# Small parallel-link palletizing robot arm

**Who and why**
- A public health-supply service stacks cartons by hand in its packing rooms. Staff are short and backs suffer.
- It buys by framework tender, open to any gripper supplier, with years of on-site service by its own technicians.
- We need a four-axis parallel-link palletizing robot arm whose tool face always stays level.

**What it must do**
- Carry 5 kg at the tool face, gripper included.
- Reach 680 mm from base axis to tool axis.
- Bring the tool face from bench level to 400 mm high, 500 mm out.
- Lift 5 kg straight up there at 0.35 m/s.
- Swing 150° each way; half a turn within 2.5 s.
- Turn a 300 x 200 mm carton by 90° within 1 s.
- Repeat within ±0.5 mm.

**What it must fit**
- Bench: four M8 screws on a 104 mm square.
- Grippers: ISO 9409-1-50-4-M6.
- Existing cabinet: four stepper drivers, 48 V and 24 V DC, from which the arm may draw 480 W in all. It performs a category 1 stop to IEC 60204-1.
- Fence gate: at most 500 mm across the body, square to the arm.
- Mass at most 25 kg.

**Safety and service**
- Fenced cell, indoors, dry, with carton dust.
- The load must not drop when power fails.
- Mechanical end stops on swing and lift.
- No homing and no batteries after a power cut.
- Any cable can be changed alone, with hand tools.

**Making it**
- 200 a year.
- Middle price: purchase and upkeep are scored together.
- Our maker is a small machine builder with its own machining shop. There is no budget for permanent metal moulds, and one fitter builds each arm.

# The design

## What 5 kg asks of each joint

Two arms of 300 mm and a wrist offset of 80 mm add up to 680 mm only when they are in line. The controller stops them 25° short of that, which would leave 600 × cos 12.5° + 80 = 666 mm. Upper arm, forearm and all three rods are therefore 308 mm long: 616 × cos 12.5° + 80 = 681 mm. If forearm and wrist are both held at their angle to the floor from the turret, the load hangs on the shoulder with a lever of at most 308 mm, wherever the forearm points: 5 × 9.81 × 0.308 = 15.1 N m. The links' own weight brings this to an estimated 32 N m.

The stack needs an upper arm between 25° and 68° above level and a forearm between 63° and 5° below. I give them 2° to 122°, and 90° down to 20° up.

## Where the motors and the rod go

| Choice | Taken | What loses |
|---|---|---|
| Forearm drive | On the shoulder axis, through crank and rod | At the elbow, motor and reducer (2.3 kg) add 2.3 × 9.81 × 0.308 = 6.9 N m to the shoulder, and the forearm's own 21 N m then react on it too |
| Drive rod | Arched by 50 mm over the near upright | A straight rod passes 90 × sin 25° = 38 mm from the shoulder axis. Less half its width, 11.5 mm, it hits the upright, whose radius is 46.5 mm |
| Base drive | Pinion beside a hollow ring gear | A plain strain wave unit on the axis fills the middle, so the cables must loop round the outside |

Both shoulder motors point outward on one axis, which makes the body 426 mm wide.

## Four drives from one stepper cabinet

| Axis | Asks | Drive | Gives |
|---|---|---|---|
| Base | About 3.9 kg m² to 2.09 rad/s in 0.41 s: 20 N m | 60 mm stepper, 20:1 gearhead, 110/22 teeth | 20 N m rated, at low speed |
| Shoulder | 32 N m weight + 3 N m ramp | 60 mm stepper, strain wave 100:1 | 0.6 × 100 × 0.7 = 42 N m at 80°/s |
| Forearm | About 21 + 2 N m | The same motor, limited to 4 A; smaller reducer | 42 × 4 / 6 = 28 N m at 80°/s |
| Tool | 0.054 kg m² to 4 rad/s in 0.15 s: 1.4 N m | 28 mm stepper, strain wave 50:1 | 1.8 N m rated |

At 80°/s the shoulder motor turns at 1333 rpm. There a 1.0 mH winding has 7 ohms of reactance, so 48 V can still drive about 6 A. The order text demands 0.6 N m at that speed.

The strain wave units bring their own cross-roller bearings. The shoulder's is the larger, because it carries the whole arm. Power-off brakes of 0.5 N m hold 50 N m at shoulder and crank. The base and tool axes are vertical and need none.

The base gearhead is rated 7 N m, which is 35 N m at the table. The motor's current is therefore limited to 1.6 A, and a stall gives 34 N m.

## Why the arms never straighten

The drive rod pulls on a 90 mm crank. As the arms come into line, its lever shrinks. At 25° out of line the forearm's weight with 5 kg gives 21 / (0.090 × sin 25°) = 0.55 kN. The crank motor's driver is limited to 4 A in every pose, so the drive's peak is 70 × 4 / 6 = 47 N m, which gives 1.23 kN. The controller stops there. A yoke on the forearm meets a buffer at 22°, and again at 159° on the folded side.

At 1.23 kN:
- The rod's arch bends with 1.23 × 50 = 62 N m. Its 23 x 15.4 mm section sees about 50 MPa.
- Each eye has a needle bearing rated 8.8 kN static, on a hardened 10 mm pin.
- The rod lies 3 mm from the plane of the crank reducer's rollers, so it hardly tilts them.
- It lies 41 mm from the elbow bearing: 50 N m of tilt, hence a cross-roller ring there.
- It lies 90.5 mm from the shoulder's rollers: 111 N m. That bearing takes 156 N m. If a fault drives the yoke into its buffer, to about 21°, the rod pulls with 1.47 kN: 133 N m. The motor's full 6 A would make these 167 and 199 N m, hence the limit. Swinging can add 20 N m: 133 + 20 = 153 against 156 is too near, so the bearing's maker must confirm it.

The upper arm is a channel with 10 mm walls and a 9 mm floor. That sideways pull gives about 15 MPa in it.

## Keeping the tool level

Two levelling rods join far upright, elbow plate and wrist bracket. The payload's moment is 5 × 9.81 × 0.08 = 3.9 N m. With the upper arm at 122° the rear rod has a lever of only 26 mm, so it carries 150 N, or about 170 N with the wrist's own weight. Each eye has four small ball bearings; one alone is rated about 0.57 kN static. At elbow plate and wrist, a spacer faced to match lets nut or screw clamp the inner rings without loading the balls.

## What 200 a year allows

| Pieces | Material | Process, and what it asks |
|---|---|---|
| Base housing | Aluminium A356 | Sand-cast on one core, then milled: 1.5° draft, R3 corners |
| Turret plate, uprights, arms, crank, rods, elbow plate, stop yoke, wrist bracket and adapter, connector box, cable clamp | Aluminium 6061-T6 | Milled from plate: flat links, pockets open to one side, related bores in one set-up |
| Motor adapters, elbow hub, spacers, tool flange | Aluminium 6061-T6 | Turned, drilled where needed |
| Bearing hub, output table, end washer; stop block | Steel C45 | Turned; milled |
| Ring gear, pinion | 42CrMo4 | Turned and hobbed; pinion hardened, its bore ground |
| Drive pins | 16MnCr5 | Turned, case-hardened, ground |
| Rod pins and all collars | 42CrMo4 | Turned |
| Stub shaft, wrist shaft, rod standoff | Stainless 303 | Turned |
| Stop finger | Mild steel S235 | Laser-cut |
| Cable sleeve | Acetal | Turned |

Motors, reducers, bearings, buffers and connectors are bought.

## Cables through a turning base

Each axis has one ready-made cable from its own coded socket at the back. Three rise through a 24 mm sleeve on the base axis and twist over 160 mm of free length. The wrist cable follows the upper arm, crosses the elbow through its bore and leaves through the hollow wrist shaft. Once the connector box is off the base and clamp, clips and ties are open, any one can be drawn out alone.

## Ends of travel

Urethane buffers stop shoulder and crank 1° to 3° beyond their ranges. A soft steel finger stops the base at 173.5° each way. A stall's 34 N m puts about 220 MPa in its 5.5 x 10 mm section, and S235 yields at 235: it must be widened if a test leaves it bent. It bends in a full-speed crash and is renewed on two screws.

## Building and servicing it

1. Build the turret on the bench: ring gear, bearing, table, plate, then both uprights with their drives, crank and upper arm.
2. Lower it into the housing and screw the hub from below.
3. Fit the base drive. Two cams push its pinion into mesh before its screws are tightened.
4. Add elbow, forearm, elbow plate, wrist and rods.
5. Thread the cables through the connector box, clamp them and fit the box. Lead them along the arm, fit their clips, and store the encoder zeros in a jig.

## Check against the brief

| Target | Verdict |
|---|---|
| 5 kg | To be tested: the shoulder motor needs about 0.5 of its 0.6 N m |
| 680 mm reach | Met: 616 × cos 12.5° + 80 = 681 mm |
| Bench level to 400 mm, 500 mm out | Met: -135 to 525 mm by joint ranges |
| 0.35 m/s lift | 0.44 m/s by joint speeds; torque to be tested |
| 150° each way; half turn in 2.5 s | Range met: 165°. Half turn: 1.9 s at 20 N m, 2.3 s if only 10 N m are left at speed; to be tested |
| Carton turned in 1 s | About 0.5 s if 1.8 N m are left at speed; to be tested |
| ±0.5 mm | To be tested. At 680 mm it allows 5 arcmin at the table, 25 at the gearhead, whose order text must still limit its play |
| 25 kg | 17.6 kg estimated; to be weighed |
| 500 mm width | Met: 426 mm |
| Bench and gripper patterns | Met: four 9 mm holes on a 104 mm square; four M6 on 50 mm, with 31.5 mm recess and 6 mm pin hole |
| Tool face level | Held by the rods at every arm angle; play to be tested |
| Carton dust | Labyrinth over the gear well, sealed reducers; to be tested |
| 480 W | Up to about 477 W estimated; to be tested; if over, the controller must stagger the ramps |
| Load held without power | Held at rest: 50 against 32 N m; the sag while the brakes close is to be tested |
| End stops | Fitted on swing and lift; a full-speed crash is to be tested |
| Category 1 stop | To be tested with the cabinet |
| No homing, no batteries | Absolute encoders on all axes; to be tested |
| Cables changed alone | Laid out for it; to be tested on an arm that is bolted down |
| Middle price | Not costed: purchase and upkeep to be worked out |
| Years of service | Not shown: life of reducers, rod bearings and twisting cables must be calculated |
| Four drivers, 48 V and 24 V | One for each axis; the buyer must say if they give 6 A |
| One fitter per arm | Steps laid out for it; to be tried on the first arm |

Weak spots that stay open:
- The shoulder bearing depends on the crank motor's 4 A limit. With 6 A, a forearm stall would overload it by 7% at full stretch, and by 28% against the elbow's buffer. The limit leaves about 28 N m at 80°/s for the 23 that the forearm asks, which is to be tested. If the shoulder drives the yoke in against the held crank, the reducer's loss no longer lowers the load: 133 / 0.7 = 190 N m or more. Whether the bearing stands that in a rare fault must still be checked with its maker.
- The arched rod gives. At full stretch the payload lowers the tool by an estimated 1.8 mm. This repeats with the same load, so each load must be taught.
- The base has no brake. If power fails, a relay must put 8 ohms across each winding of its motor; it then stops in an estimated 25°. The relay isn't in the model yet, and the buyer must be asked if the cabinet can take it.
- Crank and rods run open, so the arm depends on its fence.

design.py (build123d, millimetres) builds the pieces and their assembly, and ends with product, the parts list, where each made piece names the folder of its shop programs. Part 1 of 4:

FILE: design.py
"""Four-axis parallel-link palletizing arm: 680 mm reach, 5 kg payload.

Links lie flat in their own coordinates: X along the link, Y across it, Z through the plate toward the near side.
In the arm's plane a place is (u, z): u is the reach, along -y. Drives have their axis along Z, the motor at +Z.
"""
import math
from typing import NamedTuple

from build123d import *


UP, DOWN = (0, 0, 1), (0, 0, -1)
BASE = (Align.CENTER, Align.CENTER, Align.MIN)
FLIP = Rot(180, 0, 0)


def polar(r, angle, about=(0, 0)):
    return about[0] + r * math.cos(math.radians(angle)), about[1] + r * math.sin(math.radians(angle))


def plus(a, b):
    return a[0] + b[0], a[1] + b[1]


def spaced(count, first=0):
    return [first + 360 * k / count for k in range(count)]


def ring(pcd, angles, z, about=(0, 0)):
    return [(*polar(pcd / 2, a, about), z) for a in angles]


def square(pitch, z, about=(0, 0)):
    return [(about[0] + i * pitch / 2, about[1] + j * pitch / 2, z) for i, j in ((1, 1), (-1, 1), (-1, -1), (1, -1))]


def pinwheel(a, b, z):
    return [(a, b, z), (-b, a, z), (-a, -b, z), (b, -a, z)]


# ---------------------------------------------------------------- Holes
PITCH = {2.5: 0.45, 3: 0.5, 4: 0.7, 5: 0.8, 6: 1, 8: 1.25, 25: 1.5}  # M25 is a fine thread
TAP_DRILL = {2.5: 2.05, 3: 2.5, 4: 3.3, 5: 4.2, 6: 5, 8: 6.8}
CLEARANCE = {2.5: 2.9, 3: 3.4, 4: 4.5, 5: 5.5, 6: 6.6, 8: 9}
COUNTERBORE = {2.5: 5, 3: 6, 4: 8, 6: 11, 8: 16}
CAP_HEAD = {2.5: (4.5, 2), 3: (5.5, 2.5), 4: (7, 3), 5: (8.5, 4), 6: (10, 5), 8: (13, 6)}  # ISO 4762: head, key
BUTTON_HEAD = {2.5: (4.75, 1.5), 4: (7.6, 2.5), 6: (10.5, 4)}  # ISO 7380: head, key
DRILL_POINT = 140
RUN_OUT = 2.5  # pitches that the drill goes past a blind thread
REAMING, REAM_RUN_OUT = 0.2, 1.5
GUIDE_D, GUIDE_DEPTH, GUIDE_LEAD = 8, 3, 0.2  # the bored seat ahead of a rod pin's thread; the pin stays off its floor


class Holes(NamedTuple):
    """A pattern of like holes: their mouths, the way into the metal, and the depth of the full diameter."""
    kind: str
    size: float
    depth: float
    at: list
    way: tuple = DOWN
    through: bool = True
    sink: float = 0
    guide: float = 0
    lip: float = 0  # chamfer on a counterbore's edge

    @property
    def d(self):
        return CLEARANCE[self.size] if self.kind == "clear" else self.size

    @property
    def drill(self):
        if self.kind == "tap":
            return TAP_DRILL[self.size]
        return round(self.size - REAMING, 1) if self.kind == "ream" else self.d

    @property
    def drilled(self):
        return self.depth + (0 if self.through else RUN_OUT * PITCH[self.size] if self.kind == "tap" else REAM_RUN_OUT)

    @property
    def point(self):
        return self.drill / 2 / math.tan(math.radians(DRILL_POINT / 2))

    def seats(self, lift=0):
        """Where the screws' heads bear."""
        way = Vector(self.way)
        return [Plane(Vector(p) + way * (self.sink - lift), z_dir=-way).location for p in self.at]

    def threads(self):
        along = lambda p, depth: list(Vector(p) + Vector(self.way) * depth)
        return [{"male": False, "d": self.size, "pitch": PITCH[self.size], "from": along(p, self.guide), "to": along(p, self.depth)}
                for p in self.at if self.kind == "tap"]


def tapped(size, depth, at, way=DOWN):
    return Holes("tap", size, depth, at, way, through=False)


def tapped_through(size, depth, at, way=DOWN):
    return Holes("tap", size, depth, at, way)


def guided(size, depth, at, way=DOWN, through=True):
    """Threads behind a bored seat, which locates a pin and takes its shear."""
    return Holes("tap", size, depth, at, way, through, guide=GUIDE_DEPTH)


def clearance(size, depth, at, way=DOWN, sink=0, lip=0):
    return Holes("clear", size, depth, at, way, sink=sink, lip=lip)


def reamed(d, depth, at, way=DOWN, through=False):
    return Holes("ream", d, depth, at, way, through)


def plain(d, depth, at, way=DOWN, through=True):
    return Holes("plain", d, depth, at, way, through)


# ---------------------------------------------------------------- Skeleton
SHOULDER_Z = 175
ARM = 308  # upper arm, forearm and all three rods: 681 mm of reach with the arms 25 degrees out of line
CRANK = 90  # crank and forearm tail
WRIST_OFFSET = 80
UPPER_ANGLE, FORE_ANGLE = 30, -34
REAR_PIN, FRONT_PIN = (-71, 64), (28, 44)  # short sides of the two levelling parallelograms
SHOULDER = (0, SHOULDER_Z)
ELBOW = polar(ARM, UPPER_ANGLE, SHOULDER)
WRIST = polar(ARM, FORE_ANGLE, ELBOW)
CRANK_PIN, TAIL_PIN = polar(-CRANK, FORE_ANGLE, SHOULDER), polar(-CRANK, FORE_ANGLE, ELBOW)

EDGE = 1  # chamfer round the links
LEAD, SMALL_LEAD = 0.5, 0.3  # lead-in of seats and spigots, and of thin ones
BREAK, FINE_BREAK = 0.3, 0.2  # on the other edges that a hand or cable meets, and on narrow lands
BREAK_SHORT = 3  # a chamfer ends this far short of a wall
FIT = 0.04  # play of a slip fit, off the shaft
DOWEL_GRIP, DOWEL_PLAY = 0.02, 0.03  # a dowel is pressed into one piece and slips into the other
CLOCK_PLAY = 0.1  # round a dowel that only clocks a piece on its pilot
PILOT = 2  # depth of a centring recess


# ---------------------------------------------------------------- Bought units
class Bearing(NamedTuple):
    bore: float
    outside: float
    width: float
    flange: float = 0
    lip: float = 0
    grip: float = 0  # off the middle of its seat's tolerance

    @property
    def seat(self):
        return round(self.outside - self.grip, 3)


# The seats in aluminium are N6, drawn at mid-band.
ROD_BEARING = Bearing(GUIDE_D, 16, 5, 18, 1.1, grip=0.015)  # F688ZZ
ROD_MIDDLE_BEARING = ROD_BEARING._replace(width=4, flange=0, lip=0)  # 618/8, open: the flanged ones shield it
DRIVE_BEARING = Bearing(10, 14, 15, grip=0.025)  # drawn cup needle bearing HK1015, whose seat is R6
PLATE_BEARING = Bearing(17, 26, 5, 28, 1, grip=0.018)  # F6803ZZ
WRIST_BEARING = Bearing(25, 37, 7, 40, 1.5, grip=0.02)  # F6805ZZ
TABLE_BEARING = Bearing(60, 90, 13, grip=0.02)  # sealed cross roller RB6013UU; both rings are clamped endwise
ELBOW_BEARING = Bearing(35, 95, 15)  # sealed cross roller RU66UU
ELBOW_INNER_PCD, ELBOW_OUTER_PCD, ELBOW_SPLIT = 45, 83, 62
ELBOW_INNER_AT, ELBOW_OUTER_AT = spaced(8), spaced(8, 37.5)
ELBOW_INNER_HOLES = tapped_through(4, ELBOW_BEARING.width, ring(ELBOW_INNER_PCD, ELBOW_INNER_AT, ELBOW_BEARING.width))
ELBOW_OUTER_HOLES = clearance(4, ELBOW_BEARING.width, ring(ELBOW_OUTER_PCD, ELBOW_OUTER_AT, ELBOW_BEARING.width), sink=4.4)
ELBOW_OIL_HOLE, ELBOW_OIL_GROOVE = plain(2.5, 5, ring(89, [15], ELBOW_BEARING.width)), (2, 0.7)  # wide, deep


class Motor(NamedTuple):
    """A hybrid stepper: lengths from the mounting face back, and the sizes of its standard face."""
    frame: float
    front: float
    stack: float
    rear: float
    brake: float
    cover: float
    pitch: float
    pilot: float
    shaft: float
    shaft_length: float
    rotor: float
    bearing: Bearing
    seal: float = 0  # room for a shaft seal, ahead of the front bearing

    @property
    def back(self):
        return self.front + self.stack + self.rear + self.brake

    @property
    def bearings_at(self):
        return self.seal, 2 * self.front + self.stack - self.bearing.width


SHOULDER_MOTOR = Motor(frame=60, front=11, stack=27.5, rear=19, brake=46, cover=14.5, pitch=50,
                       pilot=36, shaft=10, shaft_length=24, rotor=34, bearing=Bearing(10, 26, 8), seal=2)
BASE_MOTOR = SHOULDER_MOTOR._replace(brake=0, seal=0)
WRIST_MOTOR = Motor(frame=28, front=6, stack=17.5, rear=10.5, brake=0, cover=18.5, pitch=23,
                    pilot=22, shaft=5, shaft_length=15, rotor=15, bearing=Bearing(5, 13, 4))
MOTOR_PILOT_H, SHAFT_FLAT, AIR_GAP, POLES = 1.5, 0.5, 0.1, 8
MOTOR_FLANGE_T, MOTOR_SEAM = 7, 0.3
NOTCH, NOTCH_R = 9.5, 4.5  # corner flutes that the mounting screws lie in
STATOR_FLAT, STATOR_BEVEL, STATOR_BLEND = 29, 18, 25  # the stack's sides fall away to the flutes, and the rear bracket runs down to them
# A shoulder motor's shaft has a key, and a thread in its end; that end lies within 0.1 of its place.
SHAFT_KEY_AT = 4  # from the end
SHAFT_END_HOLE = tapped(4, 10.5, [(0, 0, -SHOULDER_MOTOR.shaft_length)], UP)
BRAKE_D, BRAKE_FIELD, BRAKE_DISC_D, BRAKE_DISC_T, BRAKE_PLATE = 50, 22, 42, 3, 4
COVER_SCREW = (25, -17)
SOCKET_W, SOCKET_H, PLUG_W, PLUG_H, PLUG_L, PLUG_IN = 26, 8.5, 14, 8, 10, 6
BAIL_T, BAIL_W, BAIL_PIVOT = 1.5, 2.5, 4
LATCH_T, LATCH_W, LATCH_ROOT, LATCH_BARB, LATCH_AT = 0.8, 3, 7, (2, 0.5), 3  # the wrist plug's; its barb is long, high
WRIST_COVER_W, WRIST_COVER_L = 21, 33.5
WRIST_SOCKET = (4, 19, 12)  # proud of the frame, wide, high
WRIST_RAIL, WRIST_TAB = (28, 1.2, 2.5), 4  # the rails beside the encoder's cover, and the tab that clips into each
WRIST_TIE_SUNK = 3.5  # the tie screws' heads lie in the rear bracket's corners
WRIST_PLUG, WRIST_BOOT_D, WRIST_PLUG_L = (9, 4, 9), 6.4, 12.5  # straight, so that it follows its cable through the ducts
WRIST_MOTOR_HOLES = tapped(2.5, 3.5, square(WRIST_MOTOR.pitch, 0), UP)


class WaveGear(NamedTuple):
    """A strain wave unit with its own cross-roller bearing; z = 0 is the face that it is seated on."""
    flange: float
    flange_t: float
    body: float
    reach: float  # from the seat to the output face
    output: float
    output_t: float
    centre: float
    pitch_d: float
    teeth_w: float
    teeth_z: float
    spigot: float
    spigot_h: float
    hub: float
    hub_top: float
    motor: Motor
    adapter_t: float
    out_screw: float
    out_pcd: float
    out_count: int
    dowel: tuple  # its diameter and length; it is pressed into the link, and slips into the output
    dowel_pcd: float
    pcd: float = 0
    mount_at: tuple = ()
    keep_at: tuple = ()
    set_screw: float = 0  # without one, the wave generator is keyed, and screwed against the shaft's end

    @property
    def motor_z(self):
        return self.flange_t + self.adapter_t

    @property
    def set_screw_z(self):
        return self.hub_top - 0.6 * self.set_screw

    @property
    def shaft_end(self):
        return self.motor_z - self.motor.shaft_length

    @property
    def out_holes(self):
        return Holes("tap", self.out_screw, 1.5 * self.out_screw + 1.5, ring(self.out_pcd, spaced(self.out_count), -self.reach), UP)

    @property
    def dowel_at(self):
        return 180 / self.out_count

    @property
    def dowel_hole(self):
        return plain(self.dowel[0] + CLOCK_PLAY, self.dowel[1] / 2 + LEAD, ring(self.dowel_pcd, [self.dowel_at], -self.reach), UP)


NEAR_GEAR = WaveGear(  # size 20
    flange=93, flange_t=10, adapter_t=17, motor=SHOULDER_MOTOR, pcd=82, mount_at=spaced(8, 22.5), keep_at=(0, 180, 270),
    body=72, reach=29, output=54, output_t=15, centre=14, out_screw=6, out_pcd=32, out_count=8, dowel=(4, 12), dowel_pcd=45,
    pitch_d=51, teeth_w=8, teeth_z=3, spigot=70, spigot_h=2.5, hub=21, hub_top=21)
FAR_GEAR = WaveGear(  # size 25
    flange=107, flange_t=10, adapter_t=17, motor=SHOULDER_MOTOR, centre=20, out_screw=8, out_pcd=42, out_count=8,
    body=86, reach=36, output=66, output_t=18, pcd=96, mount_at=spaced(8), keep_at=(67.5, 247.5),
    pitch_d=63.5, teeth_w=9, teeth_z=3, spigot=84, spigot_h=2.5, hub=21, hub_top=21, dowel=(5, 10), dowel_pcd=56)
WRIST_GEAR = WaveGear(  # size 8, with a square flange
    flange=50, flange_t=12.5, adapter_t=6, motor=WRIST_MOTOR,
    body=40, reach=11, output=30, output_t=9, centre=10, out_screw=3, out_pcd=21, out_count=6, dowel=(3, 10), dowel_pcd=21,
    pitch_d=20.5, teeth_w=5, teeth_z=3.5, spigot=42, spigot_h=1, hub=11, hub_top=12.3, set_screw=3)
WRIST_CORNER, WRIST_MOUNT, WRIST_KEEP = 3.5, 41, (20.5, -13.5)
CUP_WALL, MESH_GAP = 0.5, 0.1
HUB_FLOOR = 3  # of a keyed wave generator: it seats on the shaft's end
SHOULDER_RATIO, WRIST_RATIO = 100, 50
O_RING_CORD, O_RING_GROOVE = 1.5, (2, 1.2)  # wide, deep
MOTOR_O_RING, WRIST_O_RING = (40, O_RING_CORD), (40, 1)  # bore, cord
SEALING_CAP_T, SEALING_CAP_WALL, SEALING_CAP_GRIP = 4, 1.5, 0.08

BUFFER_D, BUFFER_L = 14, 17
ELBOW_BUFFER = (14, 21, 14)  # urethane on a steel core: across, high, and its M8 stud
PIN_NUT = (14.2, 1.1, 10, 7.3)  # DIN 6927 M6: flange across and thick, flats, height
NUT_D, NUT_FACE, NUT_T = 38, 32, 8.2  # self-locking nut M25 x 1.5
ARM_CABLE, MOTOR_CABLE = 5, 6
SHOULDER_CABLE = 6.5  # of both shoulder motors, with 0.75 mm2 cores for their 6 A windings
CLIP_W, CLIP_WALL, CLIP_REACH, GUIDE_BORE = 9, 1, 8.5, 7

# ---------------------------------------------------------------- Rod eyes
# A levelling rod's pin is screwed into the link, and draws its collar and four inner rings tight against it.
# The drive rod's pin is the needles' raceway. It seats on its collar, and runs through the link to a nut, so that no bending reaches the thread.
PIN_HEAD, PIN_HEAD_H, PIN_KEY, PIN_KEY_DEPTH = 13, 5.5, 4, 3
PIN_THREAD, PIN_IN, PIN_TIP, PIN_RELIEF_W, PIN_RELIEF_D = 6, 2, 9.8, 1.6, 4.6
DRIVE_PIN_IN, DRIVE_PIN_TIP = 9, 19.5
COLLAR_D, COLLAR_T, LAND_D, LAND_H = 14, 1.2, 10.4, 0.3  # the lands bear on the inner rings only
PIN_L = COLLAR_T + 2 * (ROD_BEARING.width + ROD_MIDDLE_BEARING.width)
PIN_TOP = PIN_L + PIN_HEAD_H
PIN_SOCKET = plain(PIN_KEY + 0.1, PIN_KEY_DEPTH, [(0, 0, PIN_TOP)], through=False)
FLANGE_GAP = 0.7  # the four outer rings seat on each other as the inner ones do, so the last one's flange stands off the rod
THRUST_D, DRIVE_FLANGE_T, DRIVE_HEAD_R = 18, 1.2, 0.5
THRUST_T, END_PLAY = 1, 0.2  # a thrust washer on each side of the drive rod
RACEWAY_D, RACEWAY_RELIEF_W, RACEWAY_RELIEF_D = DRIVE_BEARING.bore - FIT / 4, 0.8, 9.4
NEEDLE_PLAY, NEEDLE_CUP_WALL, NEEDLE_CUP_LIP = 0.025, 0.5, 0.8  # the needles' envelope is F8

# ---------------------------------------------------------------- Base
FOOT, FOOT_H, FOOT_R, FOOT_PITCH, SCALLOP_R = 130, 13, 6, 104, 8.1
HOUSING_R, HOUSING_H, DRAFT, CAST_R, CAST_EDGE = 73, 74, 1.5, 3, 0.8
ARCH_W, ARCH_H, ARCH_R, CELLAR_R, DECK_Z = 56, 35, 4, 47, 48
NOSE_X, NOSE_W, NOSE_Z, NOSE_TOP, NOSE_CORNER = -108, 92, 52, 72, 9
NOSE_STEP_X = -63
BAY_W, BAY_X = 80, -20
SADDLE_W, SADDLE_X, SADDLE_TOP = 64, -92, 64  # room for the motor's flange in the nose
WELL_D, WELL_Z, BOSS_D, BOSS_TOP, HUB_SEAT_Z = 116, 58, 70, 64, 60
MODULE, RING_TEETH, PINION_TEETH, BACKLASH, GEARHEAD_RATIO = 1, 110, 22, 0.01, 20
PINION_X = -MODULE * (RING_TEETH + PINION_TEETH) / 2
PINION_ROOM_D, PINION_ROOM_TOP = 30, 69.5
MESH_SET = 0.2  # the gearhead slides this far each way: two cams push the pinion into mesh, then its screws hold it
PINION_ROOM_ENDS = [(PINION_X + s * MESH_SET, 0) for s in (-1, 1)]
PINION_Z, PINION_HUB_D, PINION_HUB_H, PINION_W, PINION_BORE = 54, 19, 5.5, 9, 10
KEY_W, KEY_L, KEY_FLOOR, KEYWAY_TO = 3, 10, 3.2, 6.4  # DIN 6885 for a 10 mm shaft
RING_Z, RING_W, RING_NECK, RING_LIP_D, RING_PCD = 60, 8, 107, 82, 99
RING_FILLET = 0.5  # in the corner of the bearing's seat
CLAMP_GAP = 0.3  # the table bears on the bearing, not on the ring gear
TABLE_D, TABLE_BORE, TABLE_Z, TABLE_TOP, TABLE_ROOM, TABLE_PCD = 114, 62, 75, 90, 7, 102
BRIM_D, BRIM_Z, BRIM_T = 120, HOUSING_H + 0.5 - TABLE_Z, 1.5  # brim and skirt make a labyrinth over the gear well
SKIRT_D, SKIRT_BORE, SKIRT_L = WELL_D - 0.8, 109, 5
NIPPLE_X, NIPPLE_Z, NIPPLE_FACE = 20, 64, 12  # greases the ring gear's teeth
TABLE_T, RING_H = TABLE_TOP - TABLE_Z, TABLE_Z - CLAMP_GAP - RING_Z
HUB_BORE, HUB_PCD, HUB_AT, HUB_FLANGE_T, HUB_NOSE, DECK_BORE = 44, 52, spaced(8, 22.5), 3, 3, 40
DECK_LEAD = 1.5
HUB_H = HUB_NOSE + TABLE_BEARING.width + HUB_FLANGE_T
# An acetal sleeve lines hub and deck, and keeps the cables on the axis where they twist.
SLEEVE_BORE, SLEEVE_MOUTH_R, SLEEVE_L, SLEEVE_NOSE_D, SLEEVE_GRIP, SLEEVE_FLANGE_D, SLEEVE_FLANGE_T = 24, 6, 34, 39, 0.08, 48, 2
BASE_MOTOR_X, BASE_MOTOR_Z = -101, 32
GEARHEAD_PLATE, GEARHEAD_END_R, GEARHEAD_EAR_X, GEARHEAD_EAR_L, GEARHEAD_EAR_W, GEARHEAD_EAR_T = 7, 23, -69, 37, 77, 5
GEARHEAD_W, GEARHEAD_CORNER_R = 58, 12
GEARHEAD_SCREWS = [(GEARHEAD_EAR_X + x, y) for x in (-13, 13) for y in (-34.5, 34.5)]
CAM_D, CAM_H, CAM_THROW, CAM_L, CAM_Y = 9, 4, 0.5, 7.5, 35.5
FACE_GEAR_D, FACE_GEAR_T, GEARHEAD_SHAFT = 38, 7, 12
STOP_X, STOP_BLOCK, STOP_BLOCK_PITCH = -69, (10, 60, 9), 50
STOP_DOWEL, STOP_DOWEL_PITCH = (4, 10), 37
HUB_DOWEL, HUB_DOWEL_AT = (4, 16), [90]
PANEL_Y, PANEL_W, PANEL_H, PANEL_T, PANEL_Z = 62, 100, 50, 40, 3  # the connector box
PANEL_WALL, PANEL_ROOM, PANEL_ROOM_R, PANEL_GRIP = 5, (10, 38), 7.5, 12
PANEL_SEAT = (FOOT, PANEL_Z + PANEL_H + 1)
PANEL_SCREWS = [(-24, 44), (24, 44)]
# Four M23 flange sockets, one for each axis and each with its own coding: two on the back of the box, one on each end.
INLET_D, INLET_BACK, INLET_FLANGE, INLET_FLANGE_T, INLET_PITCH, INLET_CODES = 20, 8, 25, 3, 19.8, (80, 120, 160, 200)
INLET_X, INLET_Y, INLET_END_Z = 19, 23, 18
INLETS = [Plane((s * INLET_X, INLET_Y, PANEL_T), x_dir=(1, 0, 0), z_dir=UP) for s in (1, -1)]
INLETS += [Plane((s * PANEL_W / 2, INLET_Y, INLET_END_Z), x_dir=(0, 0, -s), z_dir=(s, 0, 0)) for s in (1, -1)]
INLET_OF_AXIS = (2, 1, 0, 3)  # so that the cables don't cross in the box
# The cable clamp stands on the box's open side, in the rear arch. Its two halves shut on each other and squeeze all four cables.
CLAMP_W, CLAMP_T, CLAMP_Y, CLAMP_BAR_H, CLAMP_SQUEEZE, CLAMP_LEAD = 50, 10, INLET_Y, 6, 0.4, 0.8
CLAMP_LANES = [(12, MOTOR_CABLE), (-4, SHOULDER_CABLE), (4, SHOULDER_CABLE), (-12, ARM_CABLE)]  # of axes 1 to 4
CLAMP_SCREWS, CLAMP_BAR_PITCH = [(s * 12, PANEL_ROOM[0] / 2) for s in (-1, 1)], 41


def inlet_holes(faces, depth):
    """The way through the wall, and the flange's four threads, for sockets that point the same way."""
    way = tuple(-faces[0].z_dir)
    return [plain(INLET_D, depth, [tuple(f.origin) for f in faces], way),
            tapped_through(2.5, depth, [tuple(f.from_local_coords(p)) for f in faces for p in square(INLET_PITCH, 0)], way)]


FOOT_HOLES = clearance(8, FOOT_H, square(FOOT_PITCH, FOOT_H), sink=1.5)
HOUSING_HUB_HOLES = clearance(4, HUB_SEAT_Z - DECK_Z, ring(HUB_PCD, HUB_AT, DECK_Z), UP, sink=1)
HOUSING_CLOCK_HOLE = plain(HUB_DOWEL[0] + CLOCK_PLAY, HUB_SEAT_Z - DECK_Z, ring(HUB_PCD, HUB_DOWEL_AT, HUB_SEAT_Z))
HOUSING_STOP_HOLES = [tapped(4, 10, [(STOP_X, s * STOP_BLOCK_PITCH / 2, NOSE_TOP) for s in (-1, 1)]),
                      reamed(STOP_DOWEL[0] - DOWEL_GRIP, STOP_DOWEL[1] / 2, [(STOP_X, s * STOP_DOWEL_PITCH / 2, NOSE_TOP) for s in (-1, 1)])]
HOUSING_GEARHEAD_HOLES = [tapped(4, 9, [(x, y, NOSE_Z) for x, y in GEARHEAD_SCREWS], UP),
                          tapped(4, 9, [(GEARHEAD_EAR_X - (GEARHEAD_EAR_L + CAM_D) / 2, s * CAM_Y, NOSE_Z) for s in (-1, 1)], UP)]
HOUSING_PANEL_HOLES = [tapped(4, 9.5, [(x, PANEL_Y, PANEL_Z + z) for x, z in PANEL_SCREWS], (0, -1, 0)),
                       tapped_through(6, 9, [(NIPPLE_X, PANEL_Y, NIPPLE_Z)], (0, -1, 0))]
STOP_BLOCK_HOLES = [clearance(4, STOP_BLOCK[2], [(0, s * STOP_BLOCK_PITCH / 2, STOP_BLOCK[2]) for s in (-1, 1)], sink=1.5),
                    tapped_through(6, STOP_BLOCK[2], [(0, 0, STOP_BLOCK[2])])]
STOP_BLOCK_DOWELS = reamed(STOP_DOWEL[0] + DOWEL_PLAY, STOP_DOWEL[1] / 2 + 0.5, [(0, s * STOP_DOWEL_PITCH / 2, 0) for s in (-1, 1)], UP)
PANEL_SCREW_HOLES = clearance(4, PANEL_T, [(x, y, PANEL_T) for x, y in PANEL_SCREWS], sink=PANEL_T - PANEL_GRIP)
PANEL_HOLES = [inlet_holes(INLETS[:2], PANEL_WALL), *[inlet_holes([end], PANEL_WALL + 3) for end in INLETS[2:]]]
PANEL_CLAMP_HOLES = tapped(4, 12, [(x, y, 0) for x, y in CLAMP_SCREWS], UP)
CLAMP_GROOVES = [plain(d - CLAMP_SQUEEZE, CLAMP_T, [(x, CLAMP_Y, CLAMP_T)]) for x, d in CLAMP_LANES]
CLAMP_HOLES = [clearance(4, CLAMP_T, [(x, y, 0) for x, y in CLAMP_SCREWS], UP),
               tapped(4, 12, [(s * CLAMP_BAR_PITCH / 2, CLAMP_Y, CLAMP_T / 2) for s in (-1, 1)], (0, -1, 0))]
CLAMP_BAR_HOLES = clearance(4, CLAMP_BAR_H, [(x, y + CLAMP_BAR_H, z) for x, y, z in CLAMP_HOLES[1].at], (0, -1, 0))
HUB_HOLES = [tapped(4, 9.5, ring(HUB_PCD, HUB_AT, 0), UP), reamed(HUB_DOWEL[0] - DOWEL_GRIP, HUB_DOWEL[1] / 2, ring(HUB_PCD, HUB_DOWEL_AT, 0), UP)]
RING_AT, TABLE_SCREWS_AT, TABLE_DOWELS_AT = spaced(6, 15), (60, 120, 240, 300), (90, 270)
RING_HOLES = tapped(4, 7, ring(RING_PCD, RING_AT, RING_H))
PINION_HOLE = tapped_through(3, PINION_HUB_D / 2 - KEYWAY_TO, [(PINION_HUB_D / 2, 0, 3)], (-1, 0, 0))
TABLE_HOLES = [clearance(4, TABLE_T, ring(RING_PCD, RING_AT, TABLE_T), sink=4.5),
               tapped_through(6, TABLE_T, ring(TABLE_PCD, TABLE_SCREWS_AT, TABLE_T)),
               reamed(5 - DOWEL_GRIP, 7, ring(TABLE_PCD, TABLE_DOWELS_AT, TABLE_T))]
GEARHEAD_HOLES = [clearance(4, GEARHEAD_EAR_T, [(x, y, NOSE_Z - GEARHEAD_EAR_T) for x, y in GEARHEAD_SCREWS], UP),
                  Holes("tap", 4, GEARHEAD_PLATE - 0.5, [(BASE_MOTOR_X, y, BASE_MOTOR_Z + z) for y, z, _ in square(BASE_MOTOR.pitch, 0)], (1, 0, 0))]

# ---------------------------------------------------------------- Turret
NEAR_SEAT, FAR_SEAT, NEAR_T, FAR_T = -66, 67, 24, 31  # x of the uprights' outer faces; their thickness
PLATE_FAR, PLATE_W, PLATE_T, PLATE_CORNER, PLATE_FUNNEL = 76, 123, 12, 15, 5
UPRIGHT_FOOT = TABLE_TOP + PLATE_T - SHOULDER_Z
NEAR_WINDOW, FAR_WINDOW, WINDOW_R = (43, 20), (56, 16), 8
LEVEL_X = 55  # the faces that the levelling rods' pins seat on
ANCHOR_R, ANCHOR_STEP = 10, FAR_SEAT - LEVEL_X
ANCHOR_CHIN, ANCHOR_THROAT = 8, -20
FAR_STOP = (46, -54)  # meets the upper arm 1 degree above level
REAR_STOP = (-74, 12)  # meets it at 123.5 degrees
NEAR_STOP = (-38, -42)  # meets the crank with the forearm 23 degrees up, and its heel at 93 down
UPRIGHT_SCREWS = {which: [(x, s * u) for s in (-1, 1) for x, u in spots]  # outside the table's brim
                  for which, spots in (("near", [(-59, 30), (-53, 41)]), ("far", [(55, 36), (60, 47)]))}
UPRIGHT_DOWELS = {"near": [(-47, s * 30) for s in (-1, 1)], "far": [(42, s * 40) for s in (-1, 1)]}
DOWEL_DEPTH = 6
NEAR_TIE, NEAR_CLIP = (-60, 0), (-34, -57)  # threads for a cable tie and for the user's clip
FAR_TIE, PLATE_CLIP = (58, -20.5), (13, 55)
# The stop finger hangs from the far upright through a notch in the plate, and meets the stop screw 173.5 degrees each way.
# It stands the drive's peak torque without a set. A crash at full speed with 5 kg at full reach (8.5 J) bends it by 7 mm
# at 60 to 90 N m, where the shoulder's bearing takes 156; it is then renewed.
FINGER_T, FINGER_W, FINGER_ROOT_R, FINGER_ROOT, FINGER_TIP = 10, 5.5, 4, 112 - SHOULDER_Z, 82.5 - SHOULDER_Z
FINGER_PCD, FINGER_SCREWS_AT, FINGER_BOSS_R = 124, (240, 300), 7.5
FINGER_NOTCH_X, FINGER_NOTCH_W, FINGER_NOTCH_R = 63, 25, 7.5
FAR_JIG, UPPER_JIG, FORE_JIG = (-30, 61), (58, 31), (44, -26)  # threads for the jig in which the encoders are zeroed


def foot_holes(which, x0):
    """The holes in an upright's soles; x0 is where its z = 0 lies on the turret plate."""
    place = lambda spots: [(-y, UPRIGHT_FOOT, x0 - x) for x, y in spots]
    return [tapped(6, 12, place(UPRIGHT_SCREWS[which]), (0, 1, 0)),
            reamed(4 + DOWEL_PLAY, DOWEL_DEPTH + 1, place(UPRIGHT_DOWELS[which]), (0, 1, 0))]


PLATE_TOP_HOLES = [clearance(6, PLATE_T, ring(TABLE_PCD, TABLE_SCREWS_AT, PLATE_T), sink=6.5),
                   reamed(5 + DOWEL_PLAY, PLATE_T, ring(TABLE_PCD, TABLE_DOWELS_AT, PLATE_T), through=True),
                   reamed(4 - DOWEL_GRIP, PLATE_T, [(x, y, PLATE_T) for spots in UPRIGHT_DOWELS.values() for x, y in spots], through=True),
                   tapped_through(4, PLATE_T, [(x, y, PLATE_T) for x, y in (NEAR_TIE, FAR_TIE, PLATE_CLIP)])]
PLATE_UNDER_HOLES = clearance(6, PLATE_T, [(x, y, 0) for spots in UPRIGHT_SCREWS.values() for x, y in spots], UP, sink=6.5)
FINGER_HOLES = clearance(6, FINGER_T, ring(FINGER_PCD, FINGER_SCREWS_AT, 0), UP)
NEAR_SEAT_HOLES = [tapped(5, 10, ring(NEAR_GEAR.pcd, NEAR_GEAR.mount_at, NEAR_T)), tapped(4, 6, [(*NEAR_CLIP, NEAR_T)])]
NEAR_STOP_HOLE = tapped(8, 15, [(*NEAR_STOP, 0)], UP)
NEAR_FOOT_HOLES = foot_holes("near", NEAR_SEAT + NEAR_T)
FAR_SEAT_HOLES = [tapped(5, 10, ring(FAR_GEAR.pcd, FAR_GEAR.mount_at, 0), UP),
                  guided(PIN_THREAD, FAR_T - ANCHOR_STEP, [(*REAR_PIN, ANCHOR_STEP)], UP),
                  tapped(6, 12, FINGER_HOLES.at, UP)]
FAR_INNER_HOLES = [tapped(8, 15, [(*FAR_STOP, FAR_T)]), tapped_through(8, FAR_T - ANCHOR_STEP, [(*REAR_STOP, FAR_T)]),
                   tapped(5, 10, [(*FAR_JIG, FAR_T)])]
FAR_FOOT_HOLES = foot_holes("far", FAR_SEAT)
ADAPTER_ROOM, ADAPTER_WALL = 56, 5
MOTOR_GROOVE = (MOTOR_O_RING[0] / 2, MOTOR_O_RING[0] / 2 + O_RING_GROOVE[0])  # its radii


def adapter_holes(g):
    """Through to the upright, through to the reducer, and for the motor."""
    return [clearance(5, g.adapter_t, ring(g.pcd, g.mount_at, g.adapter_t)),
            clearance(5, g.adapter_t, ring(g.pcd, g.keep_at, g.adapter_t)),
            tapped(4, 10.5, square(g.motor.pitch, g.adapter_t))]


# ---------------------------------------------------------------- Upper arm, crank and rods
UPPER_W, UPPER_T, UPPER_X = 96, 35, FAR_SEAT - FAR_GEAR.reach + PILOT
ROOT_POCKET_D, ROOT_DEPTH, ROOT_BORE = 85, 23.5, 24
POCKET_W, POCKET_END, POCKET_DEPTH, POCKET_R = 76, 95, 26, 4
ELBOW_R, ELBOW_BLEND_R, ELBOW_BLEND = 49, 50, 16  # the arm's end is a rim round the elbow bearing
ELBOW_SEAT, ELBOW_RELIEF_D, ELBOW_RELIEF = 1.5, 70, 1
ELBOW_SEAT_Z = UPPER_T - ELBOW_SEAT
ELBOW_STOP_R, ELBOW_STOP_AT = 55, 198  # the buffer that the forearm's yoke meets
# The wrist plug, 11.3 x 6.4, passes the covered ducts: on edge at the elbow (10 x 15 free), flat at the wrist (16 x 9).
DUCT_W, WRIST_DUCT_W, UPPER_DUCT_ANGLE, UPPER_DUCT_DEPTH = 10, 16, 150, 17
UPPER_DUCT = [(ARM, 0), polar(UPPER_W + DUCT_W, UPPER_DUCT_ANGLE, (ARM, 0))]
DUCT_LIP = 3  # the wedge between the duct and the arm's edge is cut back by this, so that it is blunt
DUCT_LIP_U = ARM + UPPER_W / 2 / math.tan(math.radians(UPPER_DUCT_ANGLE)) + DUCT_W / 2 / math.sin(math.radians(UPPER_DUCT_ANGLE)) + DUCT_LIP
STUB_FLANGE, STUB_FLANGE_T, STUB_PCD, STUB_AT, STUB_COLLAR = 56, 5, 46, spaced(4, 15), 20
CLIP_HOLES_U, POCKET_HOLES = (40, 140), [(u, v) for u in (120, 200) for v in (-15, 15)]
UPPER_NEAR_HOLES = [clearance(8, UPPER_T - ROOT_DEPTH - PILOT, ring(FAR_GEAR.out_pcd, spaced(FAR_GEAR.out_count), UPPER_T - ROOT_DEPTH)),
                    tapped(4, 11, ring(ELBOW_OUTER_PCD, ELBOW_OUTER_AT, ELBOW_SEAT_Z, (ARM, 0))),
                    tapped_through(4, UPPER_T - POCKET_DEPTH, [(u, v, UPPER_T - POCKET_DEPTH) for u, v in POCKET_HOLES]),
                    tapped(5, 10, [(*UPPER_JIG, UPPER_T)]),
                    tapped(8, 16, ring(2 * ELBOW_STOP_R, [ELBOW_STOP_AT], UPPER_T, (ARM, 0)))]
UPPER_CLOCK_HOLE = reamed(FAR_GEAR.dowel[0] - DOWEL_GRIP, FAR_GEAR.dowel[1] / 2, ring(FAR_GEAR.dowel_pcd, [180 - FAR_GEAR.dowel_at], PILOT), UP)
UPPER_STUB_HOLES = tapped(4, 9, ring(STUB_PCD, STUB_AT, PILOT, (ARM, 0)), UP)
UPPER_EDGE_HOLES = [holes for s in (1, -1) for holes in (tapped(4, 9, [(CLIP_HOLES_U[0], s * UPPER_W / 2, UPPER_T / 2)], (0, -s, 0)),
                                                          tapped_through(4, (UPPER_W - POCKET_W) / 2,
                                                                         [(CLIP_HOLES_U[1], s * UPPER_W / 2, UPPER_T / 2)], (0, -s, 0)))]

CRANK_T, CRANK_HUB_R, CRANK_END_R = 10, 31, 15
CRANK_WAIST, CRANK_HEEL = (52, 37, -20), (*polar(52, 154.5), 6)  # where its two ends of travel meet the buffer
CRANK_X = NEAR_SEAT + NEAR_GEAR.reach - PILOT + CRANK_T  # far face of crank and forearm
CRANK_HOLES = [clearance(6, CRANK_T - PILOT, ring(NEAR_GEAR.out_pcd, spaced(NEAR_GEAR.out_count), CRANK_T - PILOT)),
               reamed(GUIDE_D, CRANK_T, [(CRANK, 0, CRANK_T)], through=True),
               reamed(NEAR_GEAR.dowel[0] - DOWEL_GRIP, CRANK_T - PILOT,
                      ring(NEAR_GEAR.dowel_pcd, [180 + NEAR_GEAR.dowel_at], CRANK_T - PILOT), through=True)]

ROD_W, DRIVE_ROD_W, ROD_GAP = 22, 23, COLLAR_T + ROD_BEARING.lip
ROD_T, LEVEL_ROD_T = 15.4, PIN_L - ROD_GAP - ROD_BEARING.lip - FLANGE_GAP
DRIVE_COLLAR_T, DRIVE_PIN_L = ROD_GAP - END_PLAY - THRUST_T, ROD_GAP + ROD_T + END_PLAY + THRUST_T
ROD_RISE, ROD_BEND_R, ROD_HOLES_U = 50, 6, 70
DRIVE_ROD_HOLES = tapped_through(4, ROD_T, [(u, ROD_RISE, ROD_T) for u in (ROD_HOLES_U, ARM - ROD_HOLES_U)])
LEVEL_ROD_HOLES = tapped_through(4, LEVEL_ROD_T, [(u, 0, LEVEL_ROD_T) for u in (ROD_HOLES_U, ARM - ROD_HOLES_U)])

# ---------------------------------------------------------------- Elbow and forearm
FORE_W, FORE_T, TAIL_R, FORE_KNEE = 66, 25, 13, -10
FORE_NOSE, FORE_NOSE_R, WRIST_BORE = -32, 18, 20
ELBOW_X = UPPER_X - ELBOW_SEAT_Z  # the face that the elbow bearing lies on
ELBOW_HUB_D, ELBOW_HUB_BORE, ELBOW_HUB_SPIGOT = 58, 30, 3
ELBOW_HUB_T = ELBOW_X - ELBOW_BEARING.width - CRANK_X + PILOT
FORE_POCKET, FORE_POCKET_W, FORE_POCKET_R, FORE_POCKET_DEPTH = (55, 265), 50, 10, 17
FORE_DUCT_ANGLE, FORE_DUCT_BEND, FORE_DUCT_MOUTH_R = 22.5, 32, 2
SHAFT_FLANGE, SHAFT_FLANGE_T, SHAFT_SUNK, SHAFT_PCD, SHAFT_BORE, SHAFT_COLLAR = 50, 5, 8, 40, 18, 29
FORE_CLIP_HOLES, FORE_EDGE_U = [(u, v) for u in (80, 240) for v in (15, -15)], (40, 150, 260)
FORE_NEAR_HOLES = [clearance(4, FORE_T - PILOT, ring(ELBOW_INNER_PCD, ELBOW_INNER_AT, FORE_T), sink=7, lip=FINE_BREAK),
                   reamed(GUIDE_D, CRANK_T, [(-CRANK, 0, CRANK_T)], through=True),
                   tapped_through(4, FORE_T - FORE_POCKET_DEPTH, [(u, v, FORE_T) for u, v in FORE_CLIP_HOLES]),
                   tapped(5, 10, [(*FORE_JIG, FORE_T)])]
FORE_SHAFT_HOLES = tapped(4, 9, ring(SHAFT_PCD, spaced(4, 45), SHAFT_SUNK, (ARM, 0)), UP)
FORE_EDGE_HOLES = [tapped(4, 8, [(FORE_EDGE_U[0], FORE_W / 2, FORE_T / 2)], (0, -1, 0)),
                   tapped_through(4, (FORE_W - FORE_POCKET_W) / 2 + 3, [(u, FORE_W / 2, FORE_T / 2) for u in FORE_EDGE_U[1:]], (0, -1, 0))]
ELBOW_HUB_HOLES = clearance(4, ELBOW_HUB_T, ring(ELBOW_INNER_PCD, ELBOW_INNER_AT, ELBOW_HUB_T))

# The yoke's two horns meet the upper arm's buffer when the arms are 22 and 159 degrees out of line.
YOKE_T, YOKE_R, YOKE_PCD, YOKE_SCREWS_AT, YOKE_BOSS_R = 12.5, 46, 76, (195, 340), 8
YOKE_HORNS_AT, YOKE_HORN_R, YOKE_GULLET, YOKE_GULLET_R = (204, 13), 7, 18, 10
YOKE_HOLES = clearance(6, YOKE_T, ring(YOKE_PCD, YOKE_SCREWS_AT, -YOKE_T), UP, sink=6.5)
FORE_YOKE_HOLES = tapped(6, 14, ring(YOKE_PCD, YOKE_SCREWS_AT, 0), UP)

LEVER_T, LEVER_EYE_R, LEVER_BROW_R, LEVER_HUB_R = 10, 10, 35, 22  # the elbow plate
LEVER_BOSS_D, LEVER_H = 36, 17
LEVER_CHEEKS = (56, 28)  # heights at which its rear and front edges turn in toward the hub
LEVER_CLIP = (-21, 63)
LEVER_HOLES = [guided(PIN_THREAD, LEVER_T, [(*REAR_PIN, 0), (*FRONT_PIN, 0)], UP),
               tapped_through(4, LEVER_T, [(*LEVER_CLIP, LEVER_T)])]
STUB_X = UPPER_X - PILOT
STUB_SEAT = LEVEL_X - LEVER_H - PLATE_BEARING.lip - STUB_X
# At elbow plate and wrist both bearings are pressed home to their flanges. The spacer between their inner rings is faced last,
# within 0.01 of what housing and bearings measure, so that screw or nut clamps the inner rings and leaves the balls free.
# Its collar holds it in the middle of the bore until the shaft is in.
SPACER_COLLAR_W, SPACER_COLLAR_PLAY = 5, 0.5
LEVER_STACK = LEVER_H + 2 * PLATE_BEARING.lip
STUB_L = STUB_SEAT + LEVER_STACK - 0.5
STUB_HOLES = [clearance(4, STUB_FLANGE_T, ring(STUB_PCD, STUB_AT, STUB_FLANGE_T)), tapped(6, 12, [(0, 0, STUB_L)])]
LEVER_SPACER_L, END_WASHER_T = LEVER_STACK - 2 * PLATE_BEARING.width, 5

# ---------------------------------------------------------------- Wrist
BRACKET_X = 31  # its far face; so axis 4 lies this far from its z = 0
BRACKET_W, BRACKET_BACK_R, BRACKET_FRONT, BRACKET_TOP, BRACKET_BOTTOM = 56, 26, 35, 54, -32
BRACKET_CROWN, BRACKET_CHAMFER, BRACKET_HEEL = 15, 4, 12
SHELF_TOP, SHELF_T, SHELF_R, SHELF_UNDER_R = -11, 9, 9, 7.5
SHELF_END = WRIST_OFFSET + WRIST_GEAR.flange / 2
SHELF_Z = SHELF_TOP - SHELF_T / 2
SHELF_HOLES_PITCH, FRONT_HOLES_PITCH, FRONT_HOLES_Z = 30, 32, 34
WRIST_STACK = BRACKET_W + 2 * WRIST_BEARING.lip  # the lock nut clamps both inner rings and the spacer between them
WRIST_SPACER_L = WRIST_STACK - 2 * WRIST_BEARING.width
WRIST_CLIP = (14, 38)
SHAFT_X = CRANK_X - SHAFT_SUNK
SHAFT_SEAT = BRACKET_X - BRACKET_W - WRIST_BEARING.lip - SHAFT_X
SHAFT_RELIEF_W, SHAFT_RELIEF_D = 2.5, 22.8
SHAFT_THREAD_Z = SHAFT_SEAT + WRIST_STACK + 1.5
SHAFT_L = SHAFT_SEAT + WRIST_STACK + NUT_T + 4
SHAFT_HOLES = clearance(4, SHAFT_FLANGE_T, ring(SHAFT_PCD, spaced(4, 45), SHAFT_FLANGE_T))
BRACKET_GEAR_HOLES = tapped_through(3, SHELF_T, [(u, SHELF_TOP - SHELF_T, z)
                                                 for u, z, _ in square(WRIST_MOUNT, 0, (WRIST_OFFSET, BRACKET_X))], (0, 1, 0))
BRACKET_STUD_HOLE = guided(8, 16, [(*FRONT_PIN, 0)], UP, through=False)

BRACKET_CLIP_HOLE = tapped(4, 8, [(*WRIST_CLIP, 0)], UP)
BRACKET_EDGE_HOLES = [tapped(3, 5, [(WRIST_OFFSET + s * SHELF_HOLES_PITCH / 2, SHELF_Z, BRACKET_W) for s in (-1, 1)]),
                      tapped(3, 5, [(WRIST_OFFSET + s * SHELF_HOLES_PITCH / 2, SHELF_Z, 0) for s in (-1, 1)], UP),
                      tapped(3, 5, [(SHELF_END, SHELF_Z, BRACKET_X + s * SHELF_HOLES_PITCH / 2) for s in (-1, 1)], (-1, 0, 0)),
                      tapped(4, 8, [(BRACKET_FRONT, FRONT_HOLES_Z, BRACKET_X + s * FRONT_HOLES_PITCH / 2) for s in (-1, 1)], (-1, 0, 0))]
STANDOFF_D, STANDOFF_L, STUD_D, STUD_L = 16, LEVEL_X - BRACKET_X, 8, 14
STUD_RELIEF_W, STUD_RELIEF_D, STANDOFF_AF, STANDOFF_FLATS = 2, 6.2, 14, 8
STANDOFF_HOLE = guided(PIN_THREAD, 12, [(0, 0, STANDOFF_L)], through=False)
WRIST_RECESS = WRIST_GEAR.spigot_h + 0.75 * WRIST_O_RING[1]
WRIST_ADAPTER_HOLES = [clearance(3, WRIST_GEAR.adapter_t, square(WRIST_MOUNT, 0) + pinwheel(*WRIST_KEEP, 0), UP),
                       clearance(2.5, WRIST_GEAR.adapter_t - WRIST_RECESS, square(WRIST_MOTOR.pitch, WRIST_RECESS), UP, sink=2)]
# Tool face: ISO 9409-1-50-4-M6
FLANGE_D, FLANGE_T, FLANGE_PCD, FLANGE_RECESS_D, FLANGE_RECESS = 63, 12, 50, 31.5, 6
FLANGE_SEAM = (0.5, 0.3)  # wide, deep
FLANGE_HOLES = [tapped_through(6, FLANGE_T, ring(FLANGE_PCD, spaced(4, 45), 0), UP), reamed(6, 6, ring(FLANGE_PCD, [0], 0), UP),
                clearance(3, FLANGE_T - FLANGE_RECESS, ring(WRIST_GEAR.out_pcd, spaced(WRIST_GEAR.out_count), FLANGE_RECESS), UP, sink=3.2),
                reamed(WRIST_GEAR.dowel[0] - DOWEL_GRIP, FLANGE_T - FLANGE_RECESS,
                       ring(WRIST_GEAR.dowel_pcd, [WRIST_GEAR.dowel_at], FLANGE_RECESS), UP, through=True)]


# ================================================================ Features
def cut_holes(*patterns):
    """Drills, counterbores, taps or reams each pattern in the part that is being built."""
    for h in patterns:
        half = [(0, 0), (h.d / 2, 0), (h.d / 2, -h.depth), (0, -h.depth)]
        if h.sink:
            r = COUNTERBORE[h.size] / 2
            half[1:2] = dict.fromkeys([(r + h.lip, 0), (r, -h.lip), (r, -h.sink), (h.d / 2, -h.sink)])
        if h.guide:
            half[1:2] = dict.fromkeys([(GUIDE_D / 2 + GUIDE_LEAD, 0), (GUIDE_D / 2, -GUIDE_LEAD), (GUIDE_D / 2, -h.guide), (h.d / 2, -h.guide)])
        if not h.through:
            half[-1:] = [(h.drill / 2, -h.depth), (h.drill / 2, -h.drilled), (0, -h.drilled - h.point)]
        tool = Solid.revolve(Face(Wire.make_polygon([(r, 0, z) for r, z in half])), 360, Axis.Z)
        with Locations(*h.seats(h.sink)):
            add(tool, mode=Mode.SUBTRACT)


def cut_bore(d, at, depth, way=DOWN, lead=LEAD, far_lead=0):
    """A bore or recess with a lead-in at its mouth, and another where it comes out."""
    half = [(0, 0), (d / 2 + lead, 0), (d / 2, -lead), (d / 2, far_lead - depth), (d / 2 + far_lead, -depth), (0, -depth)]
    tool = Solid.revolve(Face(Wire.make_polygon([(r, 0, z) for r, z in dict.fromkeys(half)])), 360, Axis.Z)
    with Locations(Plane(at, z_dir=-Vector(way)).location):
        add(tool, mode=Mode.SUBTRACT)


def belt(*corners):
    """The outline that is drawn taut round circles (x, y, r), anticlockwise; r < 0 is a hollow corner."""
    runs = []
    for (xa, ya, ra), (xb, yb, rb) in zip(corners, corners[1:] + corners[:1]):
        out = math.degrees(math.atan2(yb - ya, xb - xa) - math.acos((ra - rb) / math.hypot(xb - xa, yb - ya)))
        runs.append((polar(ra, out, (xa, ya)), polar(rb, out, (xb, yb))))
    with BuildSketch() as outline:
        with BuildLine():
            for (a, b), (c, _) in zip(runs, runs[1:] + runs[:1]):
                Line(a, b)
                if math.dist(b, c) > 1e-6:
                    TangentArc(b, c, tangent=Vector(b) - Vector(a))
        make_face()
    return outline.sketch


def rounded(*corners):
    """A polygon through (x, y, r), each corner rounded to its r."""
    with BuildSketch() as outline:
        Polygon(*[c[:2] for c in corners], align=None)
        for x, y, r in corners:
            if r:
                fillet(outline.vertices().sort_by_distance((x, y, 0))[0], r)
    return outline.sketch


def chamfered(*corners):
    """The points of a half section (r, z); a third figure chamfers that corner."""
    points = []
    for before, corner, after in zip(corners[-1:] + corners[:-1], corners, corners[1:] + corners[:1]):
        here = Vector(corner[:2])
        ends = [here + (Vector(p[:2]) - here).normalized() * corner[2] for p in (before, after)] if len(corner) > 2 else [here]
        points += [(p.X, p.Y) for p in ends]
    return points


def section(points):
    """A half section, ready to be revolved about Z."""
    with BuildSketch(Plane.XZ) as half:
        Polygon(*points, align=None)
    return half.sketch


def band(r0, r1, z0, z1):
    return section([(r0, z0), (r1, z0), (r1, z1), (r0, z1)])


def rim(part, z):
    """The outer edges of the largest face at height z."""
    return max((f for f in part.faces().filter_by(Plane.XY) if abs(f.center().Z - z) < 1e-6), key=lambda f: f.area).outer_wire().edges()


def cornered(w, h, corner, at=(0, 0)):
    with BuildSketch() as outline:
        with Locations(at):
            Rectangle(w, h)
        chamfer(outline.vertices(), corner)
    return outline.sketch


def grown(outline, by):
    with BuildSketch() as larger:
        add(outline)
        offset(amount=by)
    return larger.sketch


def step_foot(outline, step):
    """What a step takes of an outline, with the strip along its wall that the chamfer mill keeps off."""
    with BuildSketch() as foot:
        add(grown(step, BREAK_SHORT))
        add(outline, mode=Mode.INTERSECT)
    return foot.sketch


def gear_outline(teeth):
    """Involute teeth of 20 degrees, the first one on +X."""
    pitch = MODULE * teeth / 2
    base, root, tip = pitch * math.cos(math.radians(20)), pitch - 1.25 * MODULE, pitch + MODULE
    involute = lambda r: math.tan(a := math.acos(min(base / r, 1))) - a
    half = lambda r: math.degrees((math.pi * MODULE / 2 - BACKLASH) / 2 / pitch + involute(pitch) - involute(r))
    with BuildSketch() as outline:
        with BuildLine():
            for a in spaced(teeth):
                ThreePointArc(*[polar(r, a - half(r)) for r in (root, pitch, tip)])
                RadiusArc(polar(tip, a - half(tip)), polar(tip, a + half(tip)), -tip)
                ThreePointArc(*[polar(r, a + half(r)) for r in (tip, pitch, root)])
                RadiusArc(polar(root, a + half(root)), polar(root, a + 360 / teeth - half(root)), -root)
        make_face()
    return outline.sketch


# ================================================================ Base
def housing_outline():
    with BuildSketch() as outline:
        Circle(HOUSING_R)
        Rectangle(FOOT, FOOT, mode=Mode.INTERSECT)
        with GridLocations(FOOT_PITCH, FOOT_PITCH, 2, 2):
            Circle(SCALLOP_R, mode=Mode.SUBTRACT)
        fillet(outline.vertices(), CAST_R)
    return outline.sketch


def nose_outline():
    """At the floor: the nose is drafted up from there like the rest."""
    grown = NOSE_TOP * math.tan(math.radians(DRAFT))
    x, y = NOSE_X - grown, NOSE_W / 2 + grown
    return rounded((x, y - NOSE_CORNER, CAST_R + 1), (x, NOSE_CORNER - y, CAST_R + 1),
                   (x + NOSE_CORNER, -y, CAST_R + 1), (-FOOT_PITCH / 2 + 2, -y, 0),
                   (-FOOT_PITCH / 2 + 2, y, 0), (x + NOSE_CORNER, y, CAST_R + 1))


def drafted(outline, height, edge=0):
    with BuildPart() as p:
        extrude(outline, height, taper=DRAFT)
        if edge:
            chamfer(rim(p, height), edge)
    return p.part


def rounded_off(outline, height, r):
    """A prism whose far edges are rounded."""
    with BuildPart() as p:
        extrude(outline, height)
        if r:
            fillet(p.faces().sort_by(Axis((0, 0, 0), outline.faces()[0].normal_at()))[-1].edges(), r)
    return p.part


def housing_skin(stock=0):
    """The outside of the casting, solid down to the floor under the nose; stock is added on top."""
    edge = 0 if stock else CAST_EDGE
    with BuildPart() as skin:
        add(drafted(nose_outline(), NOSE_TOP + stock, edge))
        with Locations(*square(FOOT_PITCH, 0)):
            Cone(SCALLOP_R + 0.3, SCALLOP_R + 0.3 + FOOT * math.tan(math.radians(DRAFT)), FOOT, align=BASE, mode=Mode.SUBTRACT)
        add(drafted(housing_outline(), HOUSING_H + stock, edge))
        add(drafted(rounded(*[(x, y, FOOT_R) for x, y, _ in square(FOOT, 0)]), FOOT_H))
    return skin.part


def housing_cellar(stock=0, under=1):
    """All that the core keeps open: arches, cellar, gearhead bay and the room under the nose; stock is left on the bay's ceiling."""
    with BuildPart() as room:
        revolve(Plane.XZ * rounded((0, -under, 0), (CELLAR_R, -under, 0), (CELLAR_R, DECK_Z, ARCH_R), (0, DECK_Z, 0)), Axis.Z)
        arch = rounded((-ARCH_W / 2, -under, 0), (ARCH_W / 2, -under, 0), (ARCH_W / 2, ARCH_H, ARCH_R), (-ARCH_W / 2, ARCH_H, ARCH_R))
        extrude(Plane.XZ * arch, FOOT / 2 + 1, both=True)
        extrude(Plane.YZ * arch, FOOT / 2 + 1)
        with BuildSketch(Plane.XY.offset(-under)):
            with Locations((BAY_X, 0)):
                RectangleRounded(FOOT / 2, BAY_W - 1, 2 * ARCH_R, align=(Align.MAX, Align.CENTER))
        extrude(amount=under + ARCH_H + 2)
        add(rounded_off(Plane.XY.offset(-under) * bay_outline(), under + NOSE_Z - stock, stock))
        saddle = rounded((-SADDLE_W / 2, 0, 0), (SADDLE_W / 2, 0, 0), (SADDLE_W / 2, SADDLE_TOP, ARCH_R), (-SADDLE_W / 2, SADDLE_TOP, ARCH_R))
        add(rounded_off(Plane.YZ.offset(NOSE_X - 3) * saddle, SADDLE_X - NOSE_X + 3, CAST_R))
    return room.part


def bay_outline():
    """The room under the nose, where the gearhead hangs."""
    x0, x1, y = NOSE_X - 10, PINION_X + GEARHEAD_END_R + 3, NOSE_W / 2 + 10
    half = [(x1, BAY_W / 2, 2 * ARCH_R), (-FOOT / 2, BAY_W / 2, 0), (-FOOT / 2, y, 0), (x0, y, 0)]
    return rounded(*half, *[(x, -y, r) for x, y, r in half[::-1]])


def make_base_housing():
    with BuildPart() as p:
        add(housing_skin())
        add(housing_cellar(), mode=Mode.SUBTRACT)
        with Locations((NOSE_STEP_X, 0, NOSE_TOP)):
            Box(FOOT, FOOT, FOOT, align=(Align.MAX, Align.CENTER, Align.MIN), mode=Mode.SUBTRACT)
        cut_bore(WELL_D, (0, 0, HOUSING_H), HOUSING_H - BOSS_TOP)  # gear well
        revolve(band(BOSS_D / 2, WELL_D / 2, WELL_Z, BOSS_TOP), Axis.Z, mode=Mode.SUBTRACT)
        cut_bore(TABLE_BEARING.bore, (0, 0, BOSS_TOP), BOSS_TOP - HUB_SEAT_Z)
        cut_bore(DECK_BORE, (0, 0, HUB_SEAT_Z), HUB_SEAT_Z - DECK_Z, far_lead=DECK_LEAD)  # cable way
        extrude(Plane.XY.offset(NOSE_Z) * belt(*[(*end, PINION_ROOM_D / 2) for end in PINION_ROOM_ENDS]),
                PINION_ROOM_TOP - NOSE_Z, UP, mode=Mode.SUBTRACT)
        with Locations((0, PANEL_Y, 0)):  # seat of the connector box
            Box(PANEL_SEAT[0], FOOT, PANEL_SEAT[1], align=(Align.CENTER, Align.MIN, Align.MIN), mode=Mode.SUBTRACT)
        cut_bore(NIPPLE_FACE, (NIPPLE_X, FOOT / 2, NIPPLE_Z), FOOT / 2 - PANEL_Y, (0, -1, 0), lead=0)
        cut_holes(FOOT_HOLES, HOUSING_HUB_HOLES, HOUSING_CLOCK_HOLE, *HOUSING_STOP_HOLES, *HOUSING_GEARHEAD_HOLES, *HOUSING_PANEL_HOLES)
    return p.part


def stop_block_outline():
    return cornered(STOP_BLOCK[0], STOP_BLOCK[1], EDGE)


def make_stop_block():
    with BuildPart() as p:
        extrude(stop_block_outline(), STOP_BLOCK[2])
        chamfer(rim(p, STOP_BLOCK[2]), LEAD)
        cut_holes(*STOP_BLOCK_HOLES, STOP_BLOCK_DOWELS)
    return p.part


def panel_outline():
    return rounded(*[(s * PANEL_W / 2, y, 3) for s, y in ((-1, 0), (1, 0), (1, PANEL_H), (-1, PANEL_H))])


def panel_room_outline():
    x, (y0, y1) = PANEL_W / 2 - PANEL_WALL, PANEL_ROOM
    return rounded(*[(s * x, y, PANEL_ROOM_R) for s, y in ((-1, y0), (1, y0), (1, y1), (-1, y1))])


def make_connector_box():
    """Its open side, z = 0, lies over the housing's rear arch."""
    with BuildPart() as p:
        extrude(panel_outline(), PANEL_T)
        chamfer(rim(p, PANEL_T), LEAD)
        extrude(panel_room_outline(), PANEL_T - PANEL_WALL, mode=Mode.SUBTRACT)
        cut_holes(PANEL_SCREW_HOLES, PANEL_CLAMP_HOLES, *[h for wall in PANEL_HOLES for h in wall])
    return p.part


def clamp_saddle_outline():
    return cornered(CLAMP_W, CLAMP_Y, LEAD, (0, CLAMP_Y / 2))


def clamp_bar_outline():
    return cornered(CLAMP_W, CLAMP_BAR_H, LEAD, (0, CLAMP_Y + CLAMP_BAR_H / 2))


def clamp_half(outline, *holes):
    with BuildPart() as p:
        extrude(outline, CLAMP_T)
        for groove in CLAMP_GROOVES:
            cut_bore(groove.d, groove.at[0], CLAMP_T, lead=CLAMP_LEAD, far_lead=CLAMP_LEAD)
        cut_holes(*holes)
    return p.part
